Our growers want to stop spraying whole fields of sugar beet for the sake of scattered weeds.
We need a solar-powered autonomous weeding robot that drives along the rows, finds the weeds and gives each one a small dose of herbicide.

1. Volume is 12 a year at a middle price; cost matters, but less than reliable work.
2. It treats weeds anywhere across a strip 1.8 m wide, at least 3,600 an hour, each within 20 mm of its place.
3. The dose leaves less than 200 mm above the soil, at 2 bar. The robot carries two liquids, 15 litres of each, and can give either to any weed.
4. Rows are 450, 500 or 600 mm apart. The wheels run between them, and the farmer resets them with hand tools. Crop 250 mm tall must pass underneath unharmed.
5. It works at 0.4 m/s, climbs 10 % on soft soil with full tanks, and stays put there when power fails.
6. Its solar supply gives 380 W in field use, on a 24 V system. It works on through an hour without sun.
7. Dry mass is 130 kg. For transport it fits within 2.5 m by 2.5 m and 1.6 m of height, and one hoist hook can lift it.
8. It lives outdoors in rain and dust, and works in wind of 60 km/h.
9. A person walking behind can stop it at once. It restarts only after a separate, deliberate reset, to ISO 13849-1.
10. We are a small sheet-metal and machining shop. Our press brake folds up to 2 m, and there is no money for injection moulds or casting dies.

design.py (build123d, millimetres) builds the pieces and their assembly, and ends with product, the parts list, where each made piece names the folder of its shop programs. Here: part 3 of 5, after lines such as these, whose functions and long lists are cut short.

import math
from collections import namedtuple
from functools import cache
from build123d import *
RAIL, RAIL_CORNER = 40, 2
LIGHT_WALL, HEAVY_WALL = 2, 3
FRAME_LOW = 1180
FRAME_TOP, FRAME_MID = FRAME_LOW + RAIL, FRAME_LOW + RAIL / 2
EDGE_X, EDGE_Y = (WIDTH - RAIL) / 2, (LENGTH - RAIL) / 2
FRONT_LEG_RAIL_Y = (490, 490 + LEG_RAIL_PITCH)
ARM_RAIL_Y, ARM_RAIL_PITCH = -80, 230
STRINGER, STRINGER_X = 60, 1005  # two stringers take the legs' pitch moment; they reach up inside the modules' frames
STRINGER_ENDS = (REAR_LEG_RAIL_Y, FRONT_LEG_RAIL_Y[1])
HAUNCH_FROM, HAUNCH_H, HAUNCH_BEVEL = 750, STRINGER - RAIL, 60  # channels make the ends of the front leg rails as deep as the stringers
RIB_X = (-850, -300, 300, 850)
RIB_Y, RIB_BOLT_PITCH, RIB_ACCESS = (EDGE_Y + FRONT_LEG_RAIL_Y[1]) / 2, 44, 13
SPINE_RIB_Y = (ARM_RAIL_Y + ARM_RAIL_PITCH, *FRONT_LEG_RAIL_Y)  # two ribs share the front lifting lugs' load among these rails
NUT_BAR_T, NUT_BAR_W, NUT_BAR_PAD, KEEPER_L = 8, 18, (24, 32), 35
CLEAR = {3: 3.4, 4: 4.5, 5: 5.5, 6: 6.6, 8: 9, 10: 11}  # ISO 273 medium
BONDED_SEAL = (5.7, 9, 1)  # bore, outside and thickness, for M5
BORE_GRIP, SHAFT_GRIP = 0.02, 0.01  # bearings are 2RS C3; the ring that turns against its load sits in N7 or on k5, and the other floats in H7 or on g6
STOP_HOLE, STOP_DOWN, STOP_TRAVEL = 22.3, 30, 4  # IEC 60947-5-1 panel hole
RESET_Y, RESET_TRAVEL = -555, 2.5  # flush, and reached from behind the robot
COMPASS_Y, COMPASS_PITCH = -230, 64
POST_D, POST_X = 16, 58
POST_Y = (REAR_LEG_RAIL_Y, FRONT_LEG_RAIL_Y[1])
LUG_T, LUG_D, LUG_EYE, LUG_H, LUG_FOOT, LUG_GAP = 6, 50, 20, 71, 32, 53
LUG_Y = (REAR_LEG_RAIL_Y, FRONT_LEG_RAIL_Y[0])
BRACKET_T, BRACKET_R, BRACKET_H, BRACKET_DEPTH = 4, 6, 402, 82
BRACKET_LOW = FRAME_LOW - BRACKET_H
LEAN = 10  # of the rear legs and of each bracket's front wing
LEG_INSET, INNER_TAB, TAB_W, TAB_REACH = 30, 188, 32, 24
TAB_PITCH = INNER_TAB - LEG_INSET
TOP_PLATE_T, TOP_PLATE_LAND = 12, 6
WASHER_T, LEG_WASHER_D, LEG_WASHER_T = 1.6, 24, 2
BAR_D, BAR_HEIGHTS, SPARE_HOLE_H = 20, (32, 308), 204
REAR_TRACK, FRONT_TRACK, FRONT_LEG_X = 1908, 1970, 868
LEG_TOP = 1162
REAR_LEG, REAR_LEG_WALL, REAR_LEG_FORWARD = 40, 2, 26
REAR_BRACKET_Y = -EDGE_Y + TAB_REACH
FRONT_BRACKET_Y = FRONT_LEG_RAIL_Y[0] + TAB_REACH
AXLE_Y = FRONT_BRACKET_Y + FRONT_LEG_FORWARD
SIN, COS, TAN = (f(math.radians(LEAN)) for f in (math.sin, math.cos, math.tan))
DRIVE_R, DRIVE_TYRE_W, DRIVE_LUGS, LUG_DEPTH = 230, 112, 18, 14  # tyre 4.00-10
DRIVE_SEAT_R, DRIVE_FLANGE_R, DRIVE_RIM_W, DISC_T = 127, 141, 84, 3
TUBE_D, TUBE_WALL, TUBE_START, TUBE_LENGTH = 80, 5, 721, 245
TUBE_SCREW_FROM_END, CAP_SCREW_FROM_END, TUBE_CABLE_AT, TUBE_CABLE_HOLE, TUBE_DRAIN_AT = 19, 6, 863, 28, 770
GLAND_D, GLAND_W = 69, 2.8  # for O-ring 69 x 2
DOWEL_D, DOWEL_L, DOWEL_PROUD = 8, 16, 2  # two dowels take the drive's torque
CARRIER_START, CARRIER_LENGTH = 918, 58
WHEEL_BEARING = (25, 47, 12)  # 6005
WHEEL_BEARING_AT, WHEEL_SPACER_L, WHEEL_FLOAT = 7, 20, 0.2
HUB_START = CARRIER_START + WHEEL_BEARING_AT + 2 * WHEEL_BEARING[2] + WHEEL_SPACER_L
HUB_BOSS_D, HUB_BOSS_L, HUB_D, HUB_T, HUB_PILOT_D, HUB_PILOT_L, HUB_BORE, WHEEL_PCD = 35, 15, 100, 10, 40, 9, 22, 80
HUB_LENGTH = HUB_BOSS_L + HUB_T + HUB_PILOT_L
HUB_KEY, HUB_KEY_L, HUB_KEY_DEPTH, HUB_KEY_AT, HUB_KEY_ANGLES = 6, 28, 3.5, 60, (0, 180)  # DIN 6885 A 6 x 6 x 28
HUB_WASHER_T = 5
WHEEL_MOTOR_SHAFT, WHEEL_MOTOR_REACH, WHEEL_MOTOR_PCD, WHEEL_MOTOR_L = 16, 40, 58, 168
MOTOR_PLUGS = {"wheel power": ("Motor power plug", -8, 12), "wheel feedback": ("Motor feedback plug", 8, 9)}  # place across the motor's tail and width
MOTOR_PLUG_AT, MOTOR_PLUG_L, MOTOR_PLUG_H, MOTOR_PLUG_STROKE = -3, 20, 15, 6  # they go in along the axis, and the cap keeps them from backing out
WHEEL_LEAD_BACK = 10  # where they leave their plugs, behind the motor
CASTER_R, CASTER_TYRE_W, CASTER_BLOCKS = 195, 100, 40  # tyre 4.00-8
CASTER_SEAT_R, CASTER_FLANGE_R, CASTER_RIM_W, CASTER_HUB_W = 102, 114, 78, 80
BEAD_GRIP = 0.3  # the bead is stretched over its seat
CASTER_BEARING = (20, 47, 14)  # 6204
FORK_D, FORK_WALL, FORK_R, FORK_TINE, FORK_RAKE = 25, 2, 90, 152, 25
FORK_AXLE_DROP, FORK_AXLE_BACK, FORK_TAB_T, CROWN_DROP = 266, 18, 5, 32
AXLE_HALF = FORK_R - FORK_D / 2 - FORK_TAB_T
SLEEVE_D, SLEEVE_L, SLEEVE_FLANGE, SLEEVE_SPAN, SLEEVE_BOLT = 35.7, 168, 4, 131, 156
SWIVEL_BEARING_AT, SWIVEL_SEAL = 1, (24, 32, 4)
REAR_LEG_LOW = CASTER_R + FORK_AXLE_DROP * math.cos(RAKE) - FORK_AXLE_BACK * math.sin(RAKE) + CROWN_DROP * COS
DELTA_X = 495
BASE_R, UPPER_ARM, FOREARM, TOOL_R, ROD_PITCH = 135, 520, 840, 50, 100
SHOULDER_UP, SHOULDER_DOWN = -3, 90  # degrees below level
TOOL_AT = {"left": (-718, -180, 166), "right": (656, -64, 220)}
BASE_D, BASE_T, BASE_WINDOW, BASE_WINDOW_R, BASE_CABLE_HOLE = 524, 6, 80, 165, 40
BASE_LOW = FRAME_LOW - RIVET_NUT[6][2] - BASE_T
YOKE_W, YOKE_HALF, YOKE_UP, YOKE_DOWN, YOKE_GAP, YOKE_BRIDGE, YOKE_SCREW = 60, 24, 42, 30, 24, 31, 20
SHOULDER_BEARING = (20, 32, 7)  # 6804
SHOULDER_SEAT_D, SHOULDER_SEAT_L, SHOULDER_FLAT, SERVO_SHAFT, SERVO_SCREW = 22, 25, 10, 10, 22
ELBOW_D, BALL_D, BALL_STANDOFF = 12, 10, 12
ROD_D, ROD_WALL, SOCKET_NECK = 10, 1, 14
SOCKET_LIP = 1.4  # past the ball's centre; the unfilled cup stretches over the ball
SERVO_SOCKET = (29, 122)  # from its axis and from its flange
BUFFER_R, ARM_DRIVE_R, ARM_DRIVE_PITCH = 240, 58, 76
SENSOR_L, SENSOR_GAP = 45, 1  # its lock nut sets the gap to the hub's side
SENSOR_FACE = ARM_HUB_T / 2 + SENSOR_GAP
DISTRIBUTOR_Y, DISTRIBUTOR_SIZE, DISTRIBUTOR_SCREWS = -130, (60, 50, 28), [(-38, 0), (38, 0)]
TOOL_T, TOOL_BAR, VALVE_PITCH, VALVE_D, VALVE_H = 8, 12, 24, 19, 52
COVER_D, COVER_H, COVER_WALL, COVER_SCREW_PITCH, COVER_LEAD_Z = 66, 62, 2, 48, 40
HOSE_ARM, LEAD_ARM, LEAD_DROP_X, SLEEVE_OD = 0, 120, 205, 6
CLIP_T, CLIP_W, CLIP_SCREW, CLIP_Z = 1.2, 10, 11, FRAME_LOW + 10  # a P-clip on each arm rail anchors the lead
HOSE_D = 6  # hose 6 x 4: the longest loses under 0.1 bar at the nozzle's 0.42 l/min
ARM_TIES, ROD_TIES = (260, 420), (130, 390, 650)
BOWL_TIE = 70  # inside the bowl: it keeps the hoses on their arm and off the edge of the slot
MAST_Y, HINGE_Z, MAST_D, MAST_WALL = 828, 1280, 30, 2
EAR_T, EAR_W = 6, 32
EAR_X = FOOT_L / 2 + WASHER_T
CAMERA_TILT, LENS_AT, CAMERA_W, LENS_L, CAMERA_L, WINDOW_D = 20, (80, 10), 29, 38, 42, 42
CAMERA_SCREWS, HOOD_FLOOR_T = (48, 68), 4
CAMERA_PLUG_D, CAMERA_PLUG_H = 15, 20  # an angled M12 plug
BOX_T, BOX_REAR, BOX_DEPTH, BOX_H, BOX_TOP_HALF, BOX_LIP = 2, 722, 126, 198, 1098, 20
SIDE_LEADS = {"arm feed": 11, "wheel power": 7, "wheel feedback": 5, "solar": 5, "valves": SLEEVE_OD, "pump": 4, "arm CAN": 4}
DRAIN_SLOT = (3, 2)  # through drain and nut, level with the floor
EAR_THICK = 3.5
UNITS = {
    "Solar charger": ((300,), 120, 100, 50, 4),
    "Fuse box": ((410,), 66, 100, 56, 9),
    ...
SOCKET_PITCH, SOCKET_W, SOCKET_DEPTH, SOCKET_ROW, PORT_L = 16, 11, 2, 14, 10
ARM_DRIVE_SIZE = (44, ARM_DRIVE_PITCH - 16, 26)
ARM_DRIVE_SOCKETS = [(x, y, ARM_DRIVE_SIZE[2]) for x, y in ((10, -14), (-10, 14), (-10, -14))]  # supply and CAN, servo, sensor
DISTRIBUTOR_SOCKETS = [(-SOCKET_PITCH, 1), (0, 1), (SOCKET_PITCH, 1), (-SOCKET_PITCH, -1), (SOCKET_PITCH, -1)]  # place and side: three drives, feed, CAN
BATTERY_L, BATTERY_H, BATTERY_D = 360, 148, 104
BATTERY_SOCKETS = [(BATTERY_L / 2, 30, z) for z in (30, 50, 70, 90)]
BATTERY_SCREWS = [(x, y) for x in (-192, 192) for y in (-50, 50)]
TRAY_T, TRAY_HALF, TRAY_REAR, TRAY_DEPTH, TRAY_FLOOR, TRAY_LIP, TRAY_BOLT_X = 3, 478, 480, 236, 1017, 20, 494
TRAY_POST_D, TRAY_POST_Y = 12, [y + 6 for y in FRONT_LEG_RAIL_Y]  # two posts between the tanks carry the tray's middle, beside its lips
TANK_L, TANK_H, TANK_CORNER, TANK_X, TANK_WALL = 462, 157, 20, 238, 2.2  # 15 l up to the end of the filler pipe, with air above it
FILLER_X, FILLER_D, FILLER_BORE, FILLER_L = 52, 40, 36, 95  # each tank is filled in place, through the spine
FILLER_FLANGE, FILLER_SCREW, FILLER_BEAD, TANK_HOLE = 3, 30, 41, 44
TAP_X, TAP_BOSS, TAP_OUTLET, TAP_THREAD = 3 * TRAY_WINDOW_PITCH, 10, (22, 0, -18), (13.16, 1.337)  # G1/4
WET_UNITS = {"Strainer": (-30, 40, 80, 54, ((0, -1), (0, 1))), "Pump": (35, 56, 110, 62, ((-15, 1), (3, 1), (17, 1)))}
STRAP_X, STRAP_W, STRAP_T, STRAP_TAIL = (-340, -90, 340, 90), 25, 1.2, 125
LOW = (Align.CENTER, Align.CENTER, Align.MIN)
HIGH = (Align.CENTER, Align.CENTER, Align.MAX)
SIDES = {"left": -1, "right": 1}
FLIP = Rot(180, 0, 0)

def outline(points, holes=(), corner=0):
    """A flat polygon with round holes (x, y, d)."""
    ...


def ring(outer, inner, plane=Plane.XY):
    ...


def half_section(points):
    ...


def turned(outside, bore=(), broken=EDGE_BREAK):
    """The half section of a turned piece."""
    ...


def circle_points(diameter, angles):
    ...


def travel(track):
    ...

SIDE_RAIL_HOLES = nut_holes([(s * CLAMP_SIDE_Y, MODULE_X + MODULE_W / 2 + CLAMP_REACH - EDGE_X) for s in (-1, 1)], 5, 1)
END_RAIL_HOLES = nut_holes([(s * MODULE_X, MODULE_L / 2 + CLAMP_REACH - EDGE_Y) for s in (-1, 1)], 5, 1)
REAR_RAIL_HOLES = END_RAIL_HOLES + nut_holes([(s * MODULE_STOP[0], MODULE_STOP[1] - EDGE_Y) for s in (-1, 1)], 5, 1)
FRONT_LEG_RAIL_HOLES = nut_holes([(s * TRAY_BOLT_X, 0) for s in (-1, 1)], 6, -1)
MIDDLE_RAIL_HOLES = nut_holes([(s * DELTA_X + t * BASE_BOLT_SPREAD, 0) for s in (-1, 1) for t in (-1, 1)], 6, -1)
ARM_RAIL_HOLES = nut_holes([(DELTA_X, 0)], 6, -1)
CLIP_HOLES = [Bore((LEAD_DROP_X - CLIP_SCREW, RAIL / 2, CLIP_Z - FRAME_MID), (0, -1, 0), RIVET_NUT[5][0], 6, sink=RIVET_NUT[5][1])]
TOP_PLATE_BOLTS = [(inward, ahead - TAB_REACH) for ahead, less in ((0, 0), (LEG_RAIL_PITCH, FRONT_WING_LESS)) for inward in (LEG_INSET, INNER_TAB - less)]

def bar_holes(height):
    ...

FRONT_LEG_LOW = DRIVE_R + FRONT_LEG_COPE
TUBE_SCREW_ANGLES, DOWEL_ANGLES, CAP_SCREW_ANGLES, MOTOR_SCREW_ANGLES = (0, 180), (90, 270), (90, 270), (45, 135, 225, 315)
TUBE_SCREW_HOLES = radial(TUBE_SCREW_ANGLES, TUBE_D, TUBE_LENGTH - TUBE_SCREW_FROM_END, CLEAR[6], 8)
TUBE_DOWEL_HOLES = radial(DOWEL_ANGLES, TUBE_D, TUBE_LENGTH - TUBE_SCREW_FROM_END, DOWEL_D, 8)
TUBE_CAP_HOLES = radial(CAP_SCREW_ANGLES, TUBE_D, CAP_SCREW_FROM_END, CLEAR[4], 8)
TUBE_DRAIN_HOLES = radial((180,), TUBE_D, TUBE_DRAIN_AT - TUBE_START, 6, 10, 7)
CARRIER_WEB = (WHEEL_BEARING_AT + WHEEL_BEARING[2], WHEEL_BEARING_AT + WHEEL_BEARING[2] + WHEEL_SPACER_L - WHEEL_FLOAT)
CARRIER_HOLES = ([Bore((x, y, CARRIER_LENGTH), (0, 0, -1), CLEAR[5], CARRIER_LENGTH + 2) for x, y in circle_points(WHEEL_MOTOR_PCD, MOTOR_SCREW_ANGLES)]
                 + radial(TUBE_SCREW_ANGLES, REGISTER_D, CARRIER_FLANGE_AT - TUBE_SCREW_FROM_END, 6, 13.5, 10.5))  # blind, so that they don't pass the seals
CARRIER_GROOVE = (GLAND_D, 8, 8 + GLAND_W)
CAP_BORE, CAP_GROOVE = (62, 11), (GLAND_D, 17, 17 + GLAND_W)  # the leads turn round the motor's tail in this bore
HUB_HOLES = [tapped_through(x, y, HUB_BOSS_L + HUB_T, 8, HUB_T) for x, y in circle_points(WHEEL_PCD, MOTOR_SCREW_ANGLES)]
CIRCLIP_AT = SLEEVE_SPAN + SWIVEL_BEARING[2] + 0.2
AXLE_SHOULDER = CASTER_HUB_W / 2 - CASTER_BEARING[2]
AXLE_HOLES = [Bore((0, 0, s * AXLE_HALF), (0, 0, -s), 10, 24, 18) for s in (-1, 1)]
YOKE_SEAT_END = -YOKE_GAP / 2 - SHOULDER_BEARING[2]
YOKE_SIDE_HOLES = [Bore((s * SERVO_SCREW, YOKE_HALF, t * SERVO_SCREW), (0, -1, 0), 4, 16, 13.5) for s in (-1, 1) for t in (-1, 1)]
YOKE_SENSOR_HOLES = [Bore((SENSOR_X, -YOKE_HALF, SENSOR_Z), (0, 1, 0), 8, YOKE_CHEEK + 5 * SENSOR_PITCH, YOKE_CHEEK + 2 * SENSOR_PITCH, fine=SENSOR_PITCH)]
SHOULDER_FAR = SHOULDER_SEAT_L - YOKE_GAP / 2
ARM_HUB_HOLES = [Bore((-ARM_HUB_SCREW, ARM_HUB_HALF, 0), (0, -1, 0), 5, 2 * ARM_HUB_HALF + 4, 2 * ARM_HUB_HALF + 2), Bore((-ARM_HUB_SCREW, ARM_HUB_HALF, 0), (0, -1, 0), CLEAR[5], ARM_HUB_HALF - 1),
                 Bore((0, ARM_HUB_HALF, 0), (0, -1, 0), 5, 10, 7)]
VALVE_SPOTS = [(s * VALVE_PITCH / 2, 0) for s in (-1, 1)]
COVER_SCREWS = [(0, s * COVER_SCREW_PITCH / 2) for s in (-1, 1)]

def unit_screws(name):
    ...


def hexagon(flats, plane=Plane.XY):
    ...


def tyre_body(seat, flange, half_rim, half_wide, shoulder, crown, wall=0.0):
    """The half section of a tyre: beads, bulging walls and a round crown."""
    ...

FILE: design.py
@cache
def make_drive_tyre():
    beads, half = (DRIVE_SEAT_R, DRIVE_FLANGE_R, DRIVE_RIM_W / 2), DRIVE_TYRE_W / 2
    carcass = (*beads, half - 1, (DRIVE_R - 30, half - 11), DRIVE_R - LUG_DEPTH)
    with BuildPart() as lug:
        extrude(Plane.YZ.offset(DRIVE_R - 55) * outline([(-11, -7), (5, -7), (58, half), (38, half)]), 60, dir=(1, 0, 0))
        with BuildSketch(Plane.XZ):
            with BuildLine():
                Polyline((DRIVE_R - 16, -half + 2), (DRIVE_R - 42, -half + 2), (DRIVE_R - 20, 0), (DRIVE_R - 42, half - 2), (DRIVE_R - 16, half - 2))
                ThreePointArc((DRIVE_R - 16, half - 2), (DRIVE_R, 0), (DRIVE_R - 16, -half + 2))
            make_face()
        revolve(mode=Mode.INTERSECT)
    other = mirror(lug.part, Plane.XY)
    with BuildPart() as tyre:
        revolve(tyre_body(*carcass))
        add([Rot(0, 0, 180 * k / DRIVE_LUGS) * (other if k % 2 else lug.part) for k in range(2 * DRIVE_LUGS)])
        revolve(tyre_body(*carcass, 7), mode=Mode.SUBTRACT)
    return tyre.part


VALVE_STEM = Rot(0, 0, 150) * Pos(DRIVE_SEAT_R, 0, 27) * Rot(0, -90, 0)


@cache
def make_drive_rim():
    seat, lip, half, disc = DRIVE_SEAT_R, DRIVE_FLANGE_R, DRIVE_RIM_W / 2, HUB_START + HUB_BOSS_L + HUB_T - FRONT_TRACK / 2
    side = [(seat - 14, 13), (seat - 3, 21), (seat - 3, half), (lip, half), (lip, half - 3), (seat, half - 3), (seat, 20), (seat - 11, 12)]
    with BuildPart() as rim:
        revolve(half_section([(HUB_PILOT_D / 2, disc), (HUB_PILOT_D / 2, disc + DISC_T), (seat - 14, disc + DISC_T), *side, *[(r, -z) for r, z in side[::-1]], (seat - 14, disc)]))
        with Locations(*circle_points(WHEEL_PCD, MOTOR_SCREW_ANGLES)):
            Hole(CLEAR[8] / 2)
        with Locations(VALVE_STEM):
            Cylinder(3.5, 8, mode=Mode.SUBTRACT)
    return rim.part


@cache
def make_tyre_valve():
    with BuildPart() as valve:
        Cylinder(3.5, 34, align=LOW)
    return valve.part


@cache
def make_caster_tyre():
    shape = (CASTER_SEAT_R - BEAD_GRIP, CASTER_FLANGE_R, CASTER_RIM_W / 2, CASTER_TYRE_W / 2, (CASTER_R - 19, CASTER_TYRE_W / 2 - 12), CASTER_R)
    with BuildPart() as tyre:
        revolve(tyre_body(*shape))
        for z in (-13, 10):  # tread grooves
            extrude(ring(2 * CASTER_R + 2, 2 * CASTER_R - 10, Plane.XY.offset(z)), 3, mode=Mode.SUBTRACT)
        with Locations(*[Rot(0, 0, 360 * (k + s / 4) / CASTER_BLOCKS) * Pos(CASTER_R - 11, 0, s * 35) * Rot(0, -s * 42, 0) for k in range(CASTER_BLOCKS) for s in (-1, 1)]):
            Box(16, 6, 34, mode=Mode.SUBTRACT)
        with PolarLocations(CASTER_R, CASTER_BLOCKS):  # the middle row of blocks
            Box(8, 5, 22, mode=Mode.SUBTRACT)
        revolve(tyre_body(*shape, 12), mode=Mode.SUBTRACT)
    return tyre.part


CASTER_WELL_R, CASTER_RIBS, CASTER_RIB_ARC = 82, 12, ((27, 0), (56, 5), (84, -4))
CASTER_VALVE = Rot(0, 0, 17) * Pos(CASTER_WELL_R + 4, 0, 9) * Rot(0, -90, 0)


@cache
def make_caster_rim():
    seat, lip, half, hub = CASTER_SEAT_R, CASTER_FLANGE_R, CASTER_RIM_W / 2, CASTER_HUB_W / 2
    bore = CASTER_BEARING[1] / 2 - 2 * BORE_GRIP
    side = [(20, AXLE_SHOULDER), (bore, AXLE_SHOULDER), (bore, hub), (29, hub), (29, 3), (CASTER_WELL_R, 3), (CASTER_WELL_R, half - 6), (seat - 2, half - 6), (seat, half), (lip, half), (lip, half - 3), (seat, half - 3)]
    with BuildPart() as rib:
        with BuildSketch():
            SlotArc(Edge.make_three_point_arc(*CASTER_RIB_ARC), 4)
        extrude(amount=hub, both=True)
        revolve(half_section([(28, -hub + 4), (83, -16), (83, 16), (28, hub - 4)]), mode=Mode.INTERSECT)
    with BuildPart() as rim:
        revolve(half_section(side + [(r, -z) for r, z in side[::-1]]))
        with PolarLocations(0, CASTER_RIBS):
            add(rib.part)
        for s in (-1, 1):
            with Locations((0, 0, s * (half - 10))):
                with PolarLocations(91, 24):
                    Cylinder(4.5, 30, mode=Mode.SUBTRACT)
        with Locations(CASTER_VALVE):
            Cylinder(3.5, 10, align=LOW, mode=Mode.SUBTRACT)
    return rim.part


def output_room(d):
    """Where a gearbox holds its output shaft."""
    with BuildPart() as room:
        revolve(half_section([(0, -15.1), (d / 2 + 4.1, -15.1), (d / 2 + 4.1, -9.9), (d / 2 + 0.05, -9.9), (d / 2 + 0.05, 5), (0, 5)]))
    return room.part


def plug_nose(wide):
    """One corner is cut off as a key."""
    x, y = MOTOR_PLUG_L / 2 - 2, wide / 2 - 2
    return outline([(-x, -y), (x, -y), (x, y - 2), (x - 2, y), (-x, y)])


def motor_plug_place(y):
    return Pos(MOTOR_PLUG_AT, y, -WHEEL_MOTOR_L)


@cache
def make_wheel_motor():
    """Gearbox, motor, brake and encoder behind the flange face, which is z = 0. Sockets and brake release face the motor cap."""
    with BuildPart() as motor:
        revolve(turned([(48, -WHEEL_MOTOR_L, -138), (52, -138, -52), (62, -52, -18), (68, -18, 0), (WHEEL_BEARING[1] - 0.05, 0, 3)]))
        add(output_room(WHEEL_MOTOR_SHAFT), mode=Mode.SUBTRACT)
        with Locations(*circle_points(WHEEL_MOTOR_PCD, MOTOR_SCREW_ANGLES)):
            Cylinder(2.5, 15, align=HIGH, mode=Mode.SUBTRACT)
        with Locations((-19, 0, -WHEEL_MOTOR_L)):
            Cylinder(4, 14, align=HIGH)
        for _, y, wide in MOTOR_PLUGS.values():
            extrude(motor_plug_place(y) * plug_nose(wide), MOTOR_PLUG_STROKE, dir=(0, 0, 1), mode=Mode.SUBTRACT)
    return motor.part


@cache
def motor_plug(lead):
    """Its nose points along z, and its lead leaves along x."""
    wide = MOTOR_PLUGS[lead][2]
    with BuildPart() as plug:
        Box(MOTOR_PLUG_L, wide, MOTOR_PLUG_H, align=HIGH)
        fillet(plug.edges().filter_by(Axis.Z), 1)
        extrude(plug_nose(wide), MOTOR_PLUG_STROKE, dir=(0, 0, 1))
        with Locations(Plane((MOTOR_PLUG_L / 2, 0, -WHEEL_LEAD_BACK), z_dir=(1, 0, 0))):
            Cylinder(SIDE_LEADS[lead] / 2 + 0.2, 2 * SOCKET_DEPTH, mode=Mode.SUBTRACT)
    return plug.part


def keyed_output(d, reach, key, key_reach, key_from, key_length):
    with BuildPart() as output:
        revolve(turned([(d + 8, -15, -10), (d, -10, reach)]))
        with Locations((0, 0, key_from)):
            Box(key_reach, key, key_length, align=(Align.MIN, Align.CENTER, Align.MIN))
    return output.part


@cache
def make_wheel_motor_output():
    return keyed_output(WHEEL_MOTOR_SHAFT, WHEEL_MOTOR_REACH, 5, 10, 4, 25)


@cache
def make_arm_servo():
    with BuildPart() as servo:
        revolve(turned([(SHOULDER_BEARING[1] - 0.05, -3.8, 0), (48, 0, 52), (45, 52, 112), (42, 112, 135)]))
        with BuildSketch():
            RectangleRounded(56, 56, 5)
            with GridLocations(2 * SERVO_SCREW, 2 * SERVO_SCREW, 2, 2):
                Circle(CLEAR[4] / 2, mode=Mode.SUBTRACT)
        extrude(amount=6)
        with Locations((0, 0, -2)):
            Cylinder(13.5, 2, align=HIGH, mode=Mode.SUBTRACT)
        add(output_room(SERVO_SHAFT), rotation=(180, 0, 0), mode=Mode.SUBTRACT)
        with Locations((-SERVO_SOCKET[0] + 5, 0, SERVO_SOCKET[1])):
            Box(10, 16, 14)
    return servo.part


@cache
def make_arm_servo_output():
    return keyed_output(SERVO_SHAFT, 26, 3, 6.2, 6, 19)


@cache
def make_ball_stud():
    """The ball's centre is the origin."""
    with BuildPart() as stud:
        Sphere(BALL_D / 2)
        Cylinder(2, BALL_STANDOFF, align=LOW)
        extrude(hexagon(7, Plane.XY.offset(BALL_STANDOFF)), -3)
        with Locations((0, 0, BALL_STANDOFF)):
            Cylinder(2.5, 8, align=LOW)
    return stud.part


@cache
def make_ball_socket():
    """It opens toward +z, and its shank points along +x."""
    with BuildPart() as socket:
        Sphere(7.5)
        split(bisect_by=Plane.XY.offset(SOCKET_LIP), keep=Keep.BOTTOM)
        revolve(outline([(5.8, 0), (5.8, 2), (8, 3.2), (SOCKET_NECK - 2, 3.5), (SOCKET_NECK - 1, ROD_D / 2), (SOCKET_NECK, ROD_D / 2), (SOCKET_NECK, 3.95), (SOCKET_NECK + 25, 3.95), (SOCKET_NECK + 25, 0)]), Axis.X)
        Sphere(BALL_D / 2 + 0.03, mode=Mode.SUBTRACT)
    return socket.part


@cache
def make_home_sensor():
    """Its lock nut lies on z = 0, and it looks down."""
    with BuildPart() as sensor:
        with Locations((0, 0, SENSOR_FACE - YOKE_HALF)):
            Cylinder(4, SENSOR_L, align=LOW)
        extrude(hexagon(13), 4)
    return sensor.part


@cache
def make_fork_plug():
    bore = FORK_D / 2 - FORK_WALL
    with BuildPart() as plug:
        Cylinder(FORK_D / 2, 1.5, align=LOW)
        fillet(plug.edges().sort_by(Axis.Z)[-1], 1)
        Cylinder(bore - 1.5, 12, align=HIGH)
        with Locations(*[(0, 0, -z) for z in (4, 7, 10)]):  # thin ribs that bend in the tube
            Cylinder(bore + 0.3, 0.8)
        Cylinder(bore - 3, 12, align=HIGH, mode=Mode.SUBTRACT)
    return plug.part


@cache
def make_buffer():
    with BuildPart() as buffer:
        Cylinder(7.5, 25, align=LOW)
        fillet(buffer.edges().sort_by(Axis.Z)[-1], 2)
        Cylinder(2, BASE_T, align=HIGH)
    return buffer.part


@cache
def make_dosing_valve():
    with BuildPart() as valve:
        revolve(turned([(8, -TOOL_T - 8, 0), (VALVE_D, 0, VALVE_H), (10, VALVE_H, COVER_H + 16)], [(3, -TOOL_T - 8, COVER_H + 16)]))
    return valve.part


@cache
def make_nozzle():
    with BuildPart() as nozzle:
        extrude(hexagon(13), 10)
        with Locations((0, 0, 10)):
            Cone(6, 3, 12, align=LOW)
        Cylinder(4, 9.5, align=LOW, mode=Mode.SUBTRACT)
        Hole(0.4)
    return nozzle.part


def cased_unit(wide, high, deep, screws, sockets, fins=0):
    """A case on z = 0 with a screw ear at each hole and a keyed socket at each place."""
    with BuildPart() as case:
        Box(wide, high, deep, align=LOW)
        fillet(case.edges().filter_by(Axis.Z), 3)
        if fins:
            with Locations((0, 0, deep)):
                with GridLocations((wide - 16) / fins, 1, fins, 1):
                    Box((wide - 16) / fins / 2, high, 6, align=HIGH, mode=Mode.SUBTRACT)
        with Locations(*screws):
            Box(*((16, 24) if abs(screws[0][0]) < wide / 2 else (30, 24)), EAR_THICK, align=LOW)
            Cylinder(CLEAR[4] / 2, EAR_THICK, align=LOW, mode=Mode.SUBTRACT)
        half = SOCKET_W / 2
        mouth = outline([(-half, -half), (half, -half), (half, half - 3), (half - 3, half), (-half, half)])
        extrude([face for place in sockets for face in (place * mouth).faces()], SOCKET_DEPTH, both=True, mode=Mode.SUBTRACT)
    return case.part


def unit_sockets(name):
    """They face down, so that nothing drips into them."""
    _, wide, high, deep, count = UNITS[name]
    across = min(count, wide // SOCKET_PITCH)
    return [((k % across - (across - 1) / 2) * SOCKET_PITCH, -high / 2, SOCKET_ROW + k // across * SOCKET_PITCH) for k in range(count)]


def unit_ports(name):
    _, wide, high, deep, ports = WET_UNITS[name]
    return [(x, end * (high / 2 + PORT_L), deep - wide / 2) for x, end in ports]


@cache
def plate_unit(name):
    sockets = [Plane(spot, z_dir=(0, -1, 0)).location for spot in unit_sockets(name)]
    return cased_unit(*UNITS[name][1:4], unit_screws(name), sockets, fins={"Solar charger": 10, "Vision computer": 14}.get(name, 0))

@cache
def round_unit(name):
    """A pump or strainer: an upright barrel on a foot."""
    _, wide, high, deep, _ = WET_UNITS[name]
    with BuildPart() as barrel:
        with Locations((0, 0, deep - wide / 2)):
            Cylinder(wide / 2, high, rotation=(90, 0, 0))
        with Locations(*[Plane(spot, z_dir=(0, -spot[1], 0)) for spot in unit_ports(name)]):
            Cylinder(HOSE_D / 2 + 2.5, PORT_L, align=LOW)
        Box(16, high + 32, EAR_THICK, align=LOW)
        Box(16, high - 20, deep / 2, align=LOW)
        with Locations(*unit_screws(name)):
            Cylinder(CLEAR[4] / 2, EAR_THICK, align=LOW, mode=Mode.SUBTRACT)
    return barrel.part


def distributor_socket(number):
    x, side = DISTRIBUTOR_SOCKETS[number]
    return Plane((x, side * DISTRIBUTOR_SIZE[1] / 2, SOCKET_PITCH), z_dir=(0, side, 0)).location


@cache
def make_arm_distributor():
    return cased_unit(*DISTRIBUTOR_SIZE, DISTRIBUTOR_SCREWS, [distributor_socket(k) for k in range(len(DISTRIBUTOR_SOCKETS))])


@cache
def make_battery():
    return cased_unit(BATTERY_L, BATTERY_H, BATTERY_D, BATTERY_SCREWS, [Plane(spot, z_dir=(1, 0, 0)).location for spot in BATTERY_SOCKETS])


@cache
def make_arm_drive():
    return cased_unit(*ARM_DRIVE_SIZE, [(0, s * ARM_DRIVE_PITCH / 2) for s in (-1, 1)], [Pos(spot) for spot in ARM_DRIVE_SOCKETS])


@cache
def make_compass():
    with BuildPart() as compass:
        Box(44, COMPASS_PITCH + 16, 20, align=HIGH)
        fillet(compass.edges().filter_by(Axis.Z), 5)
        with GridLocations(1, COMPASS_PITCH, 1, 2):
            Hole(2, 9)
    return compass.part


@cache
def make_gnss_antenna():
    with BuildPart() as antenna:
        with BuildSketch(Plane.XZ):
            with BuildLine():
                Polyline((0, 58), (0, -14), (8, -14), (8, 0), (34, 0), (34, 14))
                Spline((34, 14), (22, 40), (8, 55), (0, 58), tangents=((-0.2, 1), (-1, 0)))
            make_face()
        revolve()
    return antenna.part


@cache
def panel_puck(across, high):
    with BuildPart() as puck:
        Cylinder(across / 2, high, align=LOW)
        fillet(puck.edges().sort_by(Axis.Z)[-1], high / 2)
        Cylinder(8, 22, align=HIGH)
    return puck.part


@cache
def make_box_drain():
    """Water runs in by the cross slot, down the bore, and out past the filter under the cap."""
    with BuildPart() as drain:
        revolve(turned([(16, -BOX_T - 6, 0), (22, 0, 8)]))
        with Locations((0, 0, 5)):
            Cylinder(4, 20, align=HIGH, mode=Mode.SUBTRACT)
            Box(30, *DRAIN_SLOT, align=HIGH, mode=Mode.SUBTRACT)
        with Locations((0, 0, -BOX_T)):
            Box(30, *DRAIN_SLOT, align=HIGH, mode=Mode.SUBTRACT)
    return drain.part


@cache
def make_reset_body():
    with BuildPart() as body:
        revolve(turned([(14, -26, -15), (16, -15, 0), (18, 0, 2)]))
        with Locations((0, 0, -0.5 - RESET_TRAVEL)):
            Cylinder(6.05, 6, align=LOW, mode=Mode.SUBTRACT)
    return body.part


@cache
def make_reset_head():
    with BuildPart() as head:
        revolve(turned([(12, -0.5, 2.3)], broken=0.3))
    return head.part


@cache
def make_stop_body():
    with BuildPart() as body:
        revolve(turned([(20, -45, -13), (22, -13, 0), (29.5, 0, 9)]))
        Cylinder(9.05, 9, align=LOW, mode=Mode.SUBTRACT)
    return body.part


@cache
def make_stop_head():
    with BuildPart() as head:
        revolve(half_section([(0, STOP_TRAVEL), (9, STOP_TRAVEL), (9, 14), (20, 14), (20, 26), (17, 30), (0, 32)]))
    return head.part


@cache
def make_camera():
    with BuildPart() as camera:
        Cylinder(CAMERA_W / 2 - 0.5, LENS_L, align=LOW)
        with Locations((0, 0, LENS_L)):
            Box(CAMERA_W, CAMERA_W, CAMERA_L, align=LOW)
            Cylinder(CAMERA_PLUG_D / 2, CAMERA_L + CAMERA_PLUG_H + CAMERA_PLUG_D / 2, align=LOW)
        with Locations(*[Pos(CAMERA_W / 2, 0, z) * Rot(0, 90, 0) for z in CAMERA_SCREWS]):
            Cylinder(1.5, 6, align=HIGH, mode=Mode.SUBTRACT)
    return camera.part


@cache
def make_camera_window():
    with BuildPart() as window:
        Cylinder(WINDOW_D / 2, 2, align=LOW)
    return window.part


@cache
def make_tank():
    """A flat tank, with its filler hole on top at the inner end and its outlet in the floor at the outer."""
    outlet = (TAP_X - TANK_X, 0, -TAP_BOSS)
    with BuildPart() as tank:
        Box(TANK_L, TRAY_DEPTH, TANK_H, align=LOW)
        fillet(tank.edges(), TANK_CORNER)
        with BuildPart(mode=Mode.SUBTRACT) as room:
            with Locations((0, 0, TANK_WALL)):
                Box(TANK_L - 2 * TANK_WALL, TRAY_DEPTH - 2 * TANK_WALL, TANK_H - 2 * TANK_WALL, align=LOW)
            fillet(room.edges(), TANK_CORNER - TANK_WALL)
        with Locations(outlet):
            Cylinder(13, TAP_BOSS, align=LOW)
            Cylinder(TAP_THREAD[0] / 2, TAP_BOSS + TANK_WALL, align=LOW, mode=Mode.SUBTRACT)
        with Locations((FILLER_X - TANK_X, 0, TANK_H)):
            Cylinder(TANK_HOLE / 2, 2 * TANK_WALL, align=HIGH, mode=Mode.SUBTRACT)
    return tank.part


@cache
def make_tank_tap():
    """An angle ball valve: thread up, push-in port along +x, and T handle opposite."""
    reach, _, level = TAP_OUTLET
    with BuildPart() as tap:
        Cylinder(TAP_THREAD[0] / 2, TAP_BOSS - 1, align=LOW)
        extrude(hexagon(17), level - 7)
        with Locations(Plane((0, 0, level), z_dir=(1, 0, 0))):
            Cylinder(HOSE_D / 2 + 2.5, reach, align=LOW)
            Cylinder(4, 14, align=HIGH)
            Cylinder(2, reach, align=LOW, mode=Mode.SUBTRACT)
        with Locations((-18, 0, level)):
            Box(10, 30, 5)
        with Locations((0, 0, level - 3)):
            Cylinder(3, TAP_BOSS - level + 3, align=LOW, mode=Mode.SUBTRACT)
    return tap.part


@cache
def make_filler_neck():
    with BuildPart() as neck:
        with BuildSketch():
            SlotOverall(2 * FILLER_SCREW + 14, FILLER_D + 12, rotation=90)
            with GridLocations(1, 2 * FILLER_SCREW, 1, 2):
                Circle(CLEAR[4] / 2, mode=Mode.SUBTRACT)
        extrude(amount=FILLER_FLANGE)
        Cylinder(FILLER_D / 2, FILLER_L - 5, align=HIGH)
        revolve(half_section([(0, -FILLER_L), (FILLER_D / 2 - 1, -FILLER_L), (FILLER_BEAD / 2, 4 - FILLER_L), (FILLER_D / 2, 5 - FILLER_L), (0, 5 - FILLER_L)]))
        Hole(FILLER_BORE / 2)
    return neck.part


@cache
def make_filler_cap():
    """Two finger hollows leave a bar to turn it by."""
    with BuildPart() as cap:
        revolve(turned([(FILLER_BORE, -12, 0), (FILLER_D + 6, 0, 2)]))
        with Locations((0, 0, 2)):
            with GridLocations(1, 16, 1, 2):
                Cylinder(6.5, 10, align=HIGH, mode=Mode.SUBTRACT)
    return cap.part


@cache
def tank_strap(tail):
    """Webbing round tank and tray, with its cam buckle to the rear."""
    rear = -TRAY_DEPTH / 2 - STRAP_T
    with BuildPart() as strap:
        with BuildSketch(Plane.YZ) as loop:
            for out, mode in ((STRAP_T, Mode.ADD), (0, Mode.SUBTRACT)):
                with BuildSketch(mode=mode) as round_tank:
                    with Locations((0, -TRAY_LIP - out)):
                        Rectangle(TRAY_DEPTH + 2 * out, TRAY_LIP + TANK_H + 2 * out, align=(Align.CENTER, Align.MIN))
                    fillet(round_tank.vertices().group_by(Axis.Y)[-1], TANK_CORNER + out)
        extrude(amount=STRAP_W / 2, both=True)
        with Locations((0, rear, 40)):
            Box(STRAP_W + 6, 9, 36, align=(Align.CENTER, Align.MAX, Align.CENTER))
        if tail:
            with Locations((0, rear, -TRAY_LIP)):
                Box(STRAP_W, STRAP_T, tail, align=(Align.CENTER, Align.MIN, Align.MAX))
            with Locations((0, rear, -TRAY_LIP - tail)):
                Box(STRAP_W + 4, 10, 16, align=LOW)
    return strap.part


# ================================================================ where each copy goes, in the order of assembly
PLACES, BODIES, JOINS, ORDER = {}, {"frame": []}, [], []
JOINTS, LOOPS, STOPS, DRIVES, TOOLS, WHEELS, CABLES = [], [], [], [], [], [], []


def triple(vector):
    return [round(v, 4) for v in vector]


def way_of(place, way):
    return triple(Plane(place).from_local_coords(way) - place.position)


def point_of(place, point=(0, 0, 0)):
    return triple(Plane(place).from_local_coords(point))


def facing(origin, z_dir, x_dir=None):
    return Plane(origin, x_dir=x_dir, z_dir=z_dir).location


def copy_of(piece, place, body="frame"):
    PLACES.setdefault(piece, []).append(place)
    name = f"{piece}-{len(PLACES[piece])}"
    BODIES.setdefault(body, []).append(name)
    return name


def step(steps, names, way, travel, **more):
    steps.append({"put": names, "from": triple(way), "travel": travel, **more})


def fit(steps, piece, place, body="frame", way=(0, 0, 1), travel=40, join=None, **more):
    """One copy, which comes along its own axis "way"; join is (kind, the copies that it is joined to)."""
    name = copy_of(piece, place, body)
    step(steps, [name], way_of(place, way), travel, **more)
    JOINS.extend([name, other, join[0]] for other in (join or ())[1:])
    return name


def fit_all(steps, piece, places, body="frame", travel=40, join=None):
    """Several copies that all come down their own z."""
    names, ways = [copy_of(piece, place, body) for place in places], {}
    for name, place in zip(names, places):
        ways.setdefault(tuple(round(v, 3) + 0 for v in way_of(place, (0, 0, 1))), (place, []))[1].append(name)
        JOINS.extend([name, other, join[0]] for other in (join or ())[1:])
    for place, together in ways.values():
        step(steps, together, way_of(place, (0, 0, 1)), travel)
    return names


def fit_group(steps, name, inner, way, travel):
    steps.append({"group": name, "steps": inner})
    step(steps, ["@" + name], way, travel)


def fit_bearing(steps, piece, place, outer_body, inner_body, way, travel=30):
    rings = [copy_of(f"{piece} outer ring", place, outer_body), copy_of(f"{piece} inner ring", place, inner_body)]
    step(steps, rings, way_of(place, (0, 0, way)), travel)
    return rings


def tie_on(piece, places, body, round_what, steps=ORDER):
    for place in places:
        name = copy_of(piece, place, body)
        steps.append({"put": [name], "in_place": "tied"})
        JOINS.append([name, round_what, "tie"])


def screws_in(place, bores, lift=0):
    """A screw's place at the mouth of each hole."""
    return [place * facing(Vector(b.at) - lift * Vector(b.along), -Vector(b.along)) for b in bores]


def joint(name, kind, on, moves, at, axis, **more):
    JOINTS.append({"name": name, "type": kind, "on": on, "moves": moves, "at": triple(at), "axis": triple(axis), **more})


ACROSS = facing((0, 0, 0), (1, 0, 0), (0, 1, 0))  # a plate that stands fore and aft
UP_THE_LEG = facing((0, 0, 0), (-1, 0, 0), (0, 0, 1))
ALONG_Y = Rot(-90, 0, 0)
UP, DOWN = (0, 0, 1), (0, 0, -1)


def load_rail(piece, place, end):
    """Slides a nut bar into each end of a slotted rail before it is welded; gives the rail and the steps."""
    steps, x = [], {"rear": REAR_TRACK / 2, "front": FRONT_LEG_X}[end] - TAB_PITCH / 2
    rail = fit(steps, piece, place)
    for side, s in SIDES.items():
        under = Pos(s * x, place.position.Y, FRAME_LOW)
        fit(steps, "Nut bar", under * Pos(0, 0, HEAVY_WALL), f"{side} {end} leg", (s, 0, 0), 420)
        fit(steps, "Keeper screw, nylon patch", under * Pos(0, 0, RAIL - HEAVY_WALL - 1 - KEEPER_L) * FLIP, f"{side} {end} leg")
    return rail, steps


def build_frame():
    """Welds the frame and sets its rivet nuts; gives the rails by their y."""
    rails, nuts = {}, []

    def rail(piece, place, holes, size, welded_to, legs=None):
        if legs:
            name, steps = load_rail(piece, place, legs)
            fit_group(ORDER, f"loaded {name}", steps, UP, 70)
        else:
            name = fit(ORDER, piece, place, travel=70)
        JOINS.extend([name, other, "weld"] for other in welded_to)
        nuts.append((name, size, screws_in(place, holes)))
        return name
    rails[-EDGE_Y] = rail("Rear rail", Pos(0, -EDGE_Y, FRAME_MID) * Rot(0, 0, 180), REAR_RAIL_HOLES, 5, [], "rear")
    sides = [rail("Side rail", Pos(s * EDGE_X, 0, FRAME_MID) * Rot(0, 0, -90 * s), SIDE_RAIL_HOLES, 5, [rails[-EDGE_Y]]) for s in (-1, 1)]
    rails[EDGE_Y] = rail("Front rail", Pos(0, EDGE_Y, FRAME_MID), END_RAIL_HOLES, 5, sides)
    for piece, y, holes, legs in zip(("Rear leg rail", "Front leg rail"), STRINGER_ENDS, ([], FRONT_LEG_RAIL_HOLES), ("rear", "front")):
        rails[y] = rail(piece, Pos(0, y, FRAME_MID), holes, 6, sides, legs)
    stringers = fit_all(ORDER, "Stringer", [Pos(s * STRINGER_X, sum(STRINGER_ENDS) / 2, FRAME_LOW + STRINGER / 2) * Rot(0, 0, 90) for s in (-1, 1)], travel=50, join=("weld", *[rails[y] for y in STRINGER_ENDS]))
    for piece, y, turn, holes, legs in [("Arm rail", ARM_RAIL_Y - ARM_RAIL_PITCH, 0, ARM_RAIL_HOLES, None), ("Middle rail", ARM_RAIL_Y, 0, MIDDLE_RAIL_HOLES, None),
                                        ("Arm rail", ARM_RAIL_Y + ARM_RAIL_PITCH, 180, ARM_RAIL_HOLES, None), ("Short leg rail", FRONT_LEG_RAIL_Y[0], 0, FRONT_LEG_RAIL_HOLES, "front")]:
        place = Pos(0, y, FRAME_MID) * Rot(0, 0, turn)
        rails[y] = rail(piece, place, holes, 6, stringers, legs)
        if piece == "Arm rail":
            nuts.append((rails[y], 5, screws_in(place, CLIP_HOLES)))
    for s, stringer in zip((-1, 1), stringers):
        for piece, y in zip(("Short haunch", "Long haunch"), FRONT_LEG_RAIL_Y):
            fit(ORDER, piece, facing((s * HAUNCH_FROM, y, FRAME_TOP + HAUNCH_H), DOWN, (s, 0, 0)), way=DOWN, travel=30, join=("weld", rails[y], stringer))
        cap_at = facing((s * STRINGER_X - STRINGER / 2, STRINGER_ENDS[0] + RAIL / 2, FRAME_TOP), (0, -1, 0), (1, 0, 0))
        fit(ORDER, "Stringer cap", cap_at, way=(0, 1, 0), travel=30, join=("weld", rails[STRINGER_ENDS[0]], stringer))
    fit_all(ORDER, "Box rib", [Pos(x, RIB_Y, FRAME_MID) * Rot(0, 0, 90) for x in RIB_X], travel=50, join=("weld", rails[EDGE_Y], rails[FRONT_LEG_RAIL_Y[1]]))
    for piece, start, end in zip(("Long spine rib", "Short spine rib"), SPINE_RIB_Y, SPINE_RIB_Y[1:]):
        fit(ORDER, piece, Pos(0, (start + end) / 2, FRAME_MID) * Rot(0, 0, 90), travel=50, join=("weld", rails[start], rails[end]))
    for y in LUG_Y:
        for s in (-1, 1):
            fit(ORDER, "Lifting lug", Pos(s * (LUG_GAP + LUG_T) / 2 - LUG_T / 2, y, FRAME_TOP) * ACROSS, way=(0, 1, 0), join=("weld", rails[y]))
    for y in POST_Y:
        fit_all(ORDER, "Spine post", [Pos(s * POST_X, y, FRAME_TOP) for s in (-1, 1)], join=("weld", rails[y]))
    for y, rail_y in zip(TRAY_POST_Y, FRONT_LEG_RAIL_Y):
        fit(ORDER, "Tray post", Pos(0, y, FRAME_LOW) * FLIP, join=("weld", rails[rail_y]))
    for s in (-1, 1):
        fit(ORDER, "Mast ear", Pos(s * (EAR_X + EAR_T / 2) - EAR_T / 2, MAST_Y, FRAME_TOP) * ACROSS, way=(0, 1, 0), join=("weld", rails[EDGE_Y]))
    for name, size, places in nuts:
        fit_all(ORDER, f"Rivet nut M{size}", places, travel=20, join=("crimp", name))
    return rails


def weld_leg_bars(steps, body, leg, x, y):
    for piece, h in zip(("Lower leg bar", "Upper leg bar"), BAR_HEIGHTS):
        fit(steps, piece, Pos(x, y + BRACKET_T, BRACKET_LOW + h) * Rot(0, 0, 90), body, (1, 0, 0), 130, ("weld", leg))


def hang_leg(steps, body, side, x, y, rails, track):
    """Screws the bracket on the leg and clamps it under two rails."""
    s = SIDES[side]
    web_at, halves = Pos(x + s * LEG_INSET - (BRACKET_T if s > 0 else 0), y, BRACKET_LOW) * ACROSS, []
    bracket = fit(halves, f"{side.title()} rear wing", web_at, body)
    front = fit(halves, f"{side.title()} front wing", web_at, body, (1, 0, 0), join=("weld", bracket))
    top_at = Pos(x + s * LEG_INSET, y, FRAME_LOW - TOP_PLATE_T * (s < 0)) * Rot(0, 90 + 90 * s, 0)
    top = fit(halves, "Top plate", top_at, body, (0, 0, -s), 20, ("weld", bracket, front))
    spots = [Pos(x + s * (LEG_INSET - inward), y + ahead, FRAME_LOW - TOP_PLATE_T) * FLIP for inward, ahead in TOP_PLATE_BOLTS]
    fit_group(steps, f"{body} bracket", halves, (s, 0, 0), 240)
    for h in BAR_HEIGHTS:
        for piece, lift in (("Leg washer", 0), ("Button screw M8x20, nylon patch", LEG_WASHER_T)):
            fit_all(steps, piece, screws_in(Pos(x, y + BRACKET_T, BRACKET_LOW + h) * Rot(0, 0, 90), bar_holes(h), BRACKET_T + lift), body)
    fit_group(ORDER, body, steps, DOWN, 60)
    fit_all(ORDER, "Washer M8", spots, body, 15)
    bolts = fit_all(ORDER, "Rail bolt", [spot * Pos(0, 0, WASHER_T) for spot in spots], body, 35)
    name, rail = body.replace("leg", "track"), rails[y - TAB_REACH]
    joint(name, "slide", "frame", body, (x, y, FRAME_LOW), (s, 0, 0), range=list(travel(track)), holds_by=[top, rail])
    STOPS.extend({"joint": name, "at": end, "between": [bolt, rail]} for end, bolt in zip(travel(track), (bolts[1], bolts[0])))


def wheel_axis(side):
    return facing((0, AXLE_Y, DRIVE_R), (SIDES[side], 0, 0), UP)


def build_front_leg(side, rails):
    body, wheel, x, steps, core = f"{side} front leg", f"{side} drive wheel", SIDES[side] * FRONT_LEG_X, [], []
    axis = wheel_axis(side)
    tube_at, carrier_at, hub_at = (axis * Pos(0, 0, z) for z in (TUBE_START, CARRIER_START, HUB_START))
    leg = fit(steps, "Front leg", Pos(x, AXLE_Y, FRONT_LEG_LOW) * UP_THE_LEG, body)
    weld_leg_bars(steps, body, leg, x, FRONT_BRACKET_Y)
    tube = fit(steps, "Motor tube", tube_at, body, (-1, 0, 0), 40, ("weld", leg))
    rubber = copy_of("Tube grommet", axis * Pos(0, 0, TUBE_CABLE_AT), body)
    steps.append({"put": [rubber], "path": [[0, 0, -15], way_of(axis, (0, 0, TUBE_LENGTH / 2 + 10))]})
    JOINS.append([rubber, tube, "snap"])
    fit_all(steps, "Tube drain", screws_in(tube_at, TUBE_DRAIN_HOLES), body, 15)

    carrier = fit(core, "Bearing carrier", carrier_at, body)
    fit(core, "O ring", carrier_at * Pos(0, 0, CARRIER_GROOVE[1] + GLAND_W / 2), body, DOWN, 15)
    shaft_at = carrier_at * Pos(0, 0, WHEEL_BEARING_AT)
    inner = fit_bearing(core, "Wheel bearing", shaft_at, body, wheel, -1)
    shaft = fit(core, "Wheel shaft", shaft_at, wheel, DOWN, 85)
    fit(core, "Bearing spacer", carrier_at * Pos(0, 0, CARRIER_WEB[0]), wheel, travel=65)
    outer = fit_bearing(core, "Wheel bearing", carrier_at * Pos(0, 0, CARRIER_WEB[0] + WHEEL_SPACER_L), body, wheel, 1, 45)
    JOINS.extend([rings[1], shaft, "press"] for rings in (inner, outer))
    for angle in HUB_KEY_ANGLES:
        fit(core, "Hub key", shaft_at * Rot(0, 0, angle) * Pos(HUB_BORE / 2 - HUB_KEY_DEPTH, 0, HUB_KEY_AT), wheel, (1, 0, 0), 5)
    fit(core, "Shaft seal", carrier_at * Pos(0, 0, CARRIER_LENGTH) * FLIP, body, DOWN, 30, ("press", carrier))
    motor = [copy_of("Wheel motor", carrier_at, body), copy_of("Wheel motor output", carrier_at, wheel)]
    step(core, motor, way_of(axis, DOWN), 40)
    fit_all(core, "Bonded seal", screws_in(carrier_at, CARRIER_HOLES[:4]), body, 10)
    fit_all(core, "Cap screw M5x70", screws_in(carrier_at, CARRIER_HOLES[:4], BONDED_SEAL[2]), body, 75)
    fit_group(steps, f"{side} wheel drive", core, way_of(axis, UP), 240)
    fit_all(steps, "Button screw M6x12, nylon patch", screws_in(tube_at, TUBE_SCREW_HOLES), body, 20)
    fit_all(steps, "Carrier dowel", screws_in(tube_at, TUBE_DOWEL_HOLES, DOWEL_PROUD), body, 20, ("press", carrier, tube))
    for piece, y, _ in MOTOR_PLUGS.values():
        fit(steps, piece, carrier_at * motor_plug_place(y), body, DOWN, 50, ("press", motor[0]))

    cap = []
    fit(cap, "Motor cap", tube_at, body)
    fit(cap, "O ring", tube_at * Pos(0, 0, CAP_GROOVE[1] + GLAND_W / 2), body, travel=10)
    fit_group(steps, f"{side} motor cap", cap, way_of(axis, DOWN), 30)
    fit_all(steps, "Button screw M4x10, nylon patch", screws_in(tube_at, TUBE_CAP_HOLES), body, 15)
    fit(steps, "Wheel hub", hub_at, wheel)
    fit(steps, "Hub washer", hub_at * Pos(0, 0, HUB_LENGTH), wheel)
    fit(steps, "Button screw M8x20, nylon patch", hub_at * Pos(0, 0, HUB_LENGTH + HUB_WASHER_T), wheel)
    fit(steps, "Leg plug", axis * Pos(LEG_TOP - DRIVE_R, 0, FRONT_LEG_X) * Rot(0, 90, 0), body, travel=15, join=("press", leg))
    hang_leg(steps, body, side, x, FRONT_BRACKET_Y, rails, FRONT_TRACK)

    middle = axis * Pos(0, 0, FRONT_TRACK / 2)
    tyre = copy_of("Drive tyre", Pos(middle.position) * facing((0, 0, 0), (1, 0, 0), UP), wheel)
    step(ORDER, [copy_of("Drive rim", middle, wheel), tyre, copy_of("Tyre valve", middle * VALVE_STEM, wheel)], way_of(axis, UP), 90)
    fit_all(ORDER, "Wheel bolt, nylon patch", screws_in(hub_at, HUB_HOLES, DISC_T), wheel)
    joint(wheel, "hinge", body, wheel, middle.position, (-1, 0, 0))
    # 0.64 N m x 100 x 0.7 gives 45 N m, and 3000 rpm gives 0.72 m/s
    # With full tanks the casters lift at 62 N m a wheel: the brake gives 35 to 50, and the drives brake and reverse with 45 at most; a 10 % slope asks 20
    DRIVES.append({"joint": wheel, "by": motor, "rated": 40, "peak": 80, "speed": 180, "brake": True})
    WHEELS.append([wheel, tyre])


def build_rear_leg(side, rails):
    body, fork, wheel, x = f"{side} rear leg", f"{side} fork", f"{side} caster", SIDES[side] * REAR_TRACK / 2
    steps, swivel, welded, hub = [], [], [], []
    end = Pos(x, REAR_BRACKET_Y + REAR_LEG_FORWARD - (BRACKET_LOW - REAR_LEG_LOW) * TAN, REAR_LEG_LOW) * Rot(-LEAN, 0, 0)
    crown = end * Pos(0, 0, -CROWN_DROP) * Rot(LEAN - FORK_RAKE, 0, 0)
    axle_at = crown * Pos(0, -FORK_AXLE_BACK, -FORK_AXLE_DROP) * ACROSS
    leg = fit(steps, "Rear leg", end * UP_THE_LEG, body)
    weld_leg_bars(steps, body, leg, x, REAR_BRACKET_Y)

    hoop = fit(welded, "Fork hoop", crown, fork)
    stem = fit(welded, "Fork stem", end, fork, join=("weld", hoop))
    for z in (AXLE_HALF, -AXLE_HALF - FORK_TAB_T):
        fit(welded, "Fork tab", axle_at * Pos(0, 0, z), fork, (0, -1, 0), 60, ("weld", hoop))
    fit_all(welded, "Fork plug", [crown * Pos(s * FORK_R, 0, -FORK_R - FORK_TINE) * FLIP for s in (-1, 1)], fork, 15, ("press", hoop))
    sleeve = fit(swivel, "Swivel sleeve", end, body)
    for z, way in ((SWIVEL_BEARING_AT, -1), (SLEEVE_SPAN, 1)):
        rings = fit_bearing(swivel, "Swivel bearing", end * Pos(0, 0, z), body, fork, way, 45)
        JOINS.append([rings[0], sleeve, "press"])
    fit(swivel, "Swivel seal", end * Pos(0, 0, -SLEEVE_FLANGE), body, DOWN, 15, ("press", sleeve))
    fit_group(swivel, fork, welded, way_of(end, DOWN), 160)
    fit(swivel, "Circlip", end * Pos(0, 0, CIRCLIP_AT), fork, join=("snap", stem))
    fit(swivel, "Swivel cap", end, body, travel=30)
    fit_group(steps, f"{side} swivel", swivel, way_of(end, DOWN), 180)
    fit(steps, "Button screw M6x50", end * facing((0, -REAR_LEG / 2, SLEEVE_BOLT), (0, -1, 0)), body, travel=55)
    fit(steps, "Lock nut M6", end * facing((0, REAR_LEG / 2, SLEEVE_BOLT), (0, 1, 0)), body, travel=15)

    rim, tyre = copy_of("Caster rim", axle_at, wheel), copy_of("Caster tyre", axle_at, wheel)
    valve = copy_of("Caster valve", axle_at * CASTER_VALVE, wheel)
    step(hub, [rim, tyre, valve], UP, 10)
    JOINS.append([valve, rim, "press"])
    JOINS.append([tyre, rim, "press"])
    axle = fit(hub, "Caster axle", axle_at, fork, travel=120)
    for z, way in ((AXLE_SHOULDER, 1), (-CASTER_HUB_W / 2, -1)):
        rings = fit_bearing(hub, "Caster bearing", axle_at * Pos(0, 0, z), wheel, fork, way, 55)
        JOINS.extend([ring, seat, "press"] for ring, seat in zip(rings, (rim, axle)))
    fit_all(hub, "Axle spacer", [axle_at * turn * Pos(0, 0, CASTER_HUB_W / 2) for turn in (Location(), FLIP)], fork)
    fit_group(steps, wheel, hub, way_of(crown, (0, -1, 0)), 230)
    fit_all(steps, "Button screw M10x20, nylon patch", screws_in(axle_at, AXLE_HOLES, FORK_TAB_T), fork, 25)
    hang_leg(steps, body, side, x, REAR_BRACKET_Y, rails, REAR_TRACK)
    joint(f"{side} swivel", "hinge", body, fork, end.position, way_of(end, UP))
    joint(wheel, "hinge", fork, wheel, axle_at.position, (-1, 0, 0))
    WHEELS.append([wheel, tyre])


def base_place(side):
    s = SIDES[side]
    return Pos(s * DELTA_X, ARM_RAIL_Y - s * ARM_RAIL_PITCH / 2, BASE_LOW) * Rot(0, 0, 90 * s)


def tool_place(side, at=None):
    return Pos(at or TOOL_AT[side]) * Rot(0, 0, 90 * SIDES[side])


def shoulder_place(side, angle):
    return base_place(side) * Rot(0, 0, angle) * Pos(BASE_R, 0, -YOKE_UP)


def arm_drop(side, angle, at=None):
    """How far an upper arm hangs below level, for the tool's place."""
    wrist = Plane(shoulder_place(side, angle)).to_local_coords((tool_place(side, at) * Rot(0, 0, angle) * Pos(TOOL_R, 0, 0)).position)
    along = (wrist.length**2 + UPPER_ARM**2 - FOREARM**2) / (2 * UPPER_ARM)
    return math.degrees(math.atan2(-wrist.Z, wrist.X) - math.acos(along / math.hypot(wrist.X, wrist.Z)))


def arm_place(side, angle):
    return shoulder_place(side, angle) * Rot(0, arm_drop(side, angle), 0)


def arm_drive_place(side, angle):
    return base_place(side) * Rot(0, 0, angle) * Pos(ARM_DRIVE_R, 0, 0) * Rot(0, 180, 0)


def distributor_place(side):
    return base_place(side) * Pos(0, DISTRIBUTOR_Y, BASE_T)


def build_shoulder(steps, side, number, angle):
    body, core, welded = f"{side} upper arm {number}", [], []
    yoke_at, arm_at = shoulder_place(side, angle), arm_place(side, angle)
    fixed, turning = yoke_at * ALONG_Y, arm_at * ALONG_Y
    tube = fit(welded, "Upper arm", arm_at, body)
    fit(welded, "Elbow bar", arm_at * Pos(UPPER_ARM, 0, 0) * ALONG_Y, body, travel=60, join=("weld", tube))
    hub = fit(welded, "Arm hub", turning, body, (-1, 0, 0), 50, ("glue", tube))
    yoke = fit(core, "Shoulder yoke", yoke_at)
    far = fit_bearing(core, "Shoulder bearing", fixed * Pos(0, 0, YOKE_SEAT_END), "frame", body, 1, 50)
    fit_group(core, body, welded, way_of(arm_at, (1, 0, 0)), 70)
    shaft = fit(core, "Shoulder shaft", turning, body, travel=50, join=("clamp", hub))
    near = fit_bearing(core, "Shoulder bearing", fixed * Pos(0, 0, SHOULDER_FAR), "frame", body, 1)
    JOINS.extend([rings[1], shaft, "press"] for rings in (far, near))
    fit(core, "Cap screw M5x30", screws_in(turning, ARM_HUB_HOLES)[0], body)
    fit(core, "Set screw, nylon patch", screws_in(turning, ARM_HUB_HOLES)[2], body, travel=15)
    servo = [copy_of("Arm servo", fixed * Pos(0, 0, YOKE_HALF)), copy_of("Arm servo output", turning * Pos(0, 0, YOKE_HALF) * FLIP, body)]
    step(core, servo, way_of(fixed, UP), 35)
    fit_all(core, "Cap screw M4x16", screws_in(yoke_at, YOKE_SIDE_HOLES, 6), travel=20)
    fit_all(core, "Home sensor", screws_in(yoke_at, YOKE_SENSOR_HOLES), travel=20)
    fit_group(steps, f"{side} shoulder {number}", core, DOWN, 40)
    if angle in (HOSE_ARM, LEAD_ARM):
        ties = (BOWL_TIE, *ARM_TIES) if angle == HOSE_ARM else ARM_TIES
        tie_on("Arm tie", [arm_side(side, angle) * Pos(x, 0, 0) for x in ties], body, tube, steps)
    drop, name = arm_drop(side, angle), f"{side} shoulder {number}"
    # This is one shoulder's own range; the controller also keeps the tool within its swath, clear of the legs and within the balls' 38 degrees
    joint(name, "hinge", "frame", body, yoke_at.position, way_of(fixed, UP), range=[round(SHOULDER_UP - drop, 1), round(SHOULDER_DOWN - drop, 1)])
    # 0.32 N m x 36 x 0.8 gives 9 N m
    DRIVES.append({"joint": name, "by": servo, "rated": 8, "peak": 20, "speed": 480, "brake": True})


def build_tool(side):
    """The sprayer on its plate."""
    body, plate_at, steps = f"{side} tool", tool_place(side) * Pos(0, 0, -TOOL_T / 2), []
    fit(steps, "Tool plate", plate_at, body)
    fit_all(steps, "Dosing valve", [plate_at * Pos(x, y, TOOL_T) for x, y in VALVE_SPOTS], body)
    nozzles = fit_all(steps, "Nozzle", [plate_at * Pos(x, y, 0) * FLIP for x, y in VALVE_SPOTS], body, 15)
    fit(steps, "Valve cover", plate_at * Pos(0, 0, TOOL_T), body, travel=85)
    fit_all(steps, "Tapping screw 16", [plate_at * Pos(x, y, 0) * FLIP for x, y in COVER_SCREWS], body, 20)
    TOOLS.append({"on": nozzles[0], "at": point_of(plate_at, (*VALVE_SPOTS[0], -22)), "payload_kg": 0.2})
    return steps


def rod_ends(side, angle, hand):
    return (arm_place(side, angle) * Pos(UPPER_ARM, hand * ROD_PITCH / 2, 0)).position, (tool_place(side) * Rot(0, 0, angle) * Pos(TOOL_R, hand * ROD_PITCH / 2, 0)).position

def line_hand(side, angle):
    """Which rod of a pair carries the hoses or the leads."""
    return SIDES[side] if angle == LEAD_ARM else -1


def rod_side(side, angle):
    """That rod: x runs from its elbow, and y toward the line that is tied to it."""
    elbow, wrist = rod_ends(side, angle, line_hand(side, angle))
    along = (wrist - elbow).normalized()
    return facing(elbow, along.cross(Vector(0, 1, 0) if angle == LEAD_ARM else Vector(SIDES[side], 0, 0)), along)


def arm_side(side, angle):
    """Its upper arm, with y toward the line."""
    return arm_place(side, angle) * (Location() if (side, angle) == ("right", LEAD_ARM) else FLIP)


def build_rod(side, number, angle, hand):
    """A rod with a ball joint bonded into each end; gives the way its studs point."""
    label = f"{number}{'a' if hand < 0 else 'b'}"
    body, arm, tool, steps = f"{side} rod {label}", f"{side} upper arm {number}", f"{side} tool", []
    elbow, wrist = rod_ends(side, angle, hand)
    along, inward = (wrist - elbow).normalized(), Vector(way_of(shoulder_place(side, angle), (0, -hand, 0)))
    mouth = inward - along * inward.dot(along)
    rod = fit(steps, "Forearm rod", facing(elbow + along * SOCKET_NECK, mouth, along), body)
    # Open cups on necked studs, as delta robots have them, tilt further than DIN 71802 joints.
    for ball, way, carrier in ((elbow, along, arm), (wrist, -along, tool)):
        socket = copy_of("Ball socket", facing(ball, mouth, way), body)
        step(steps, [socket, copy_of("Ball stud", facing(ball, inward, UP), carrier)], -way, 35)
        JOINS.append([socket, rod, "glue"])
    fit_group(ORDER, body, steps, -inward, 15)
    if angle in (HOSE_ARM, LEAD_ARM) and hand == line_hand(side, angle):
        tie_on("Hose tie" if angle == HOSE_ARM else "Rod tie", [rod_side(side, angle) * Pos(x, 0, 0) for x in ROD_TIES], body, rod)
    joint(f"{side} elbow {label}", "ball", arm, body, elbow, along)
    if label == "1a":
        joint(f"{side} wrist", "ball", body, tool, wrist, along)
    else:
        LOOPS.append({"type": "ball", "between": [body, tool], "at": triple(wrist), "axis": triple(along)})
    return inward


def clip_place(side):
    """On the inner side of the arm rail, beside the arm that points inward."""
    s = SIDES[side]
    return facing((s * LEAD_DROP_X, ARM_RAIL_Y - s * (ARM_RAIL_PITCH - RAIL / 2), CLIP_Z), (0, s, 0), (-s, 0, 0))
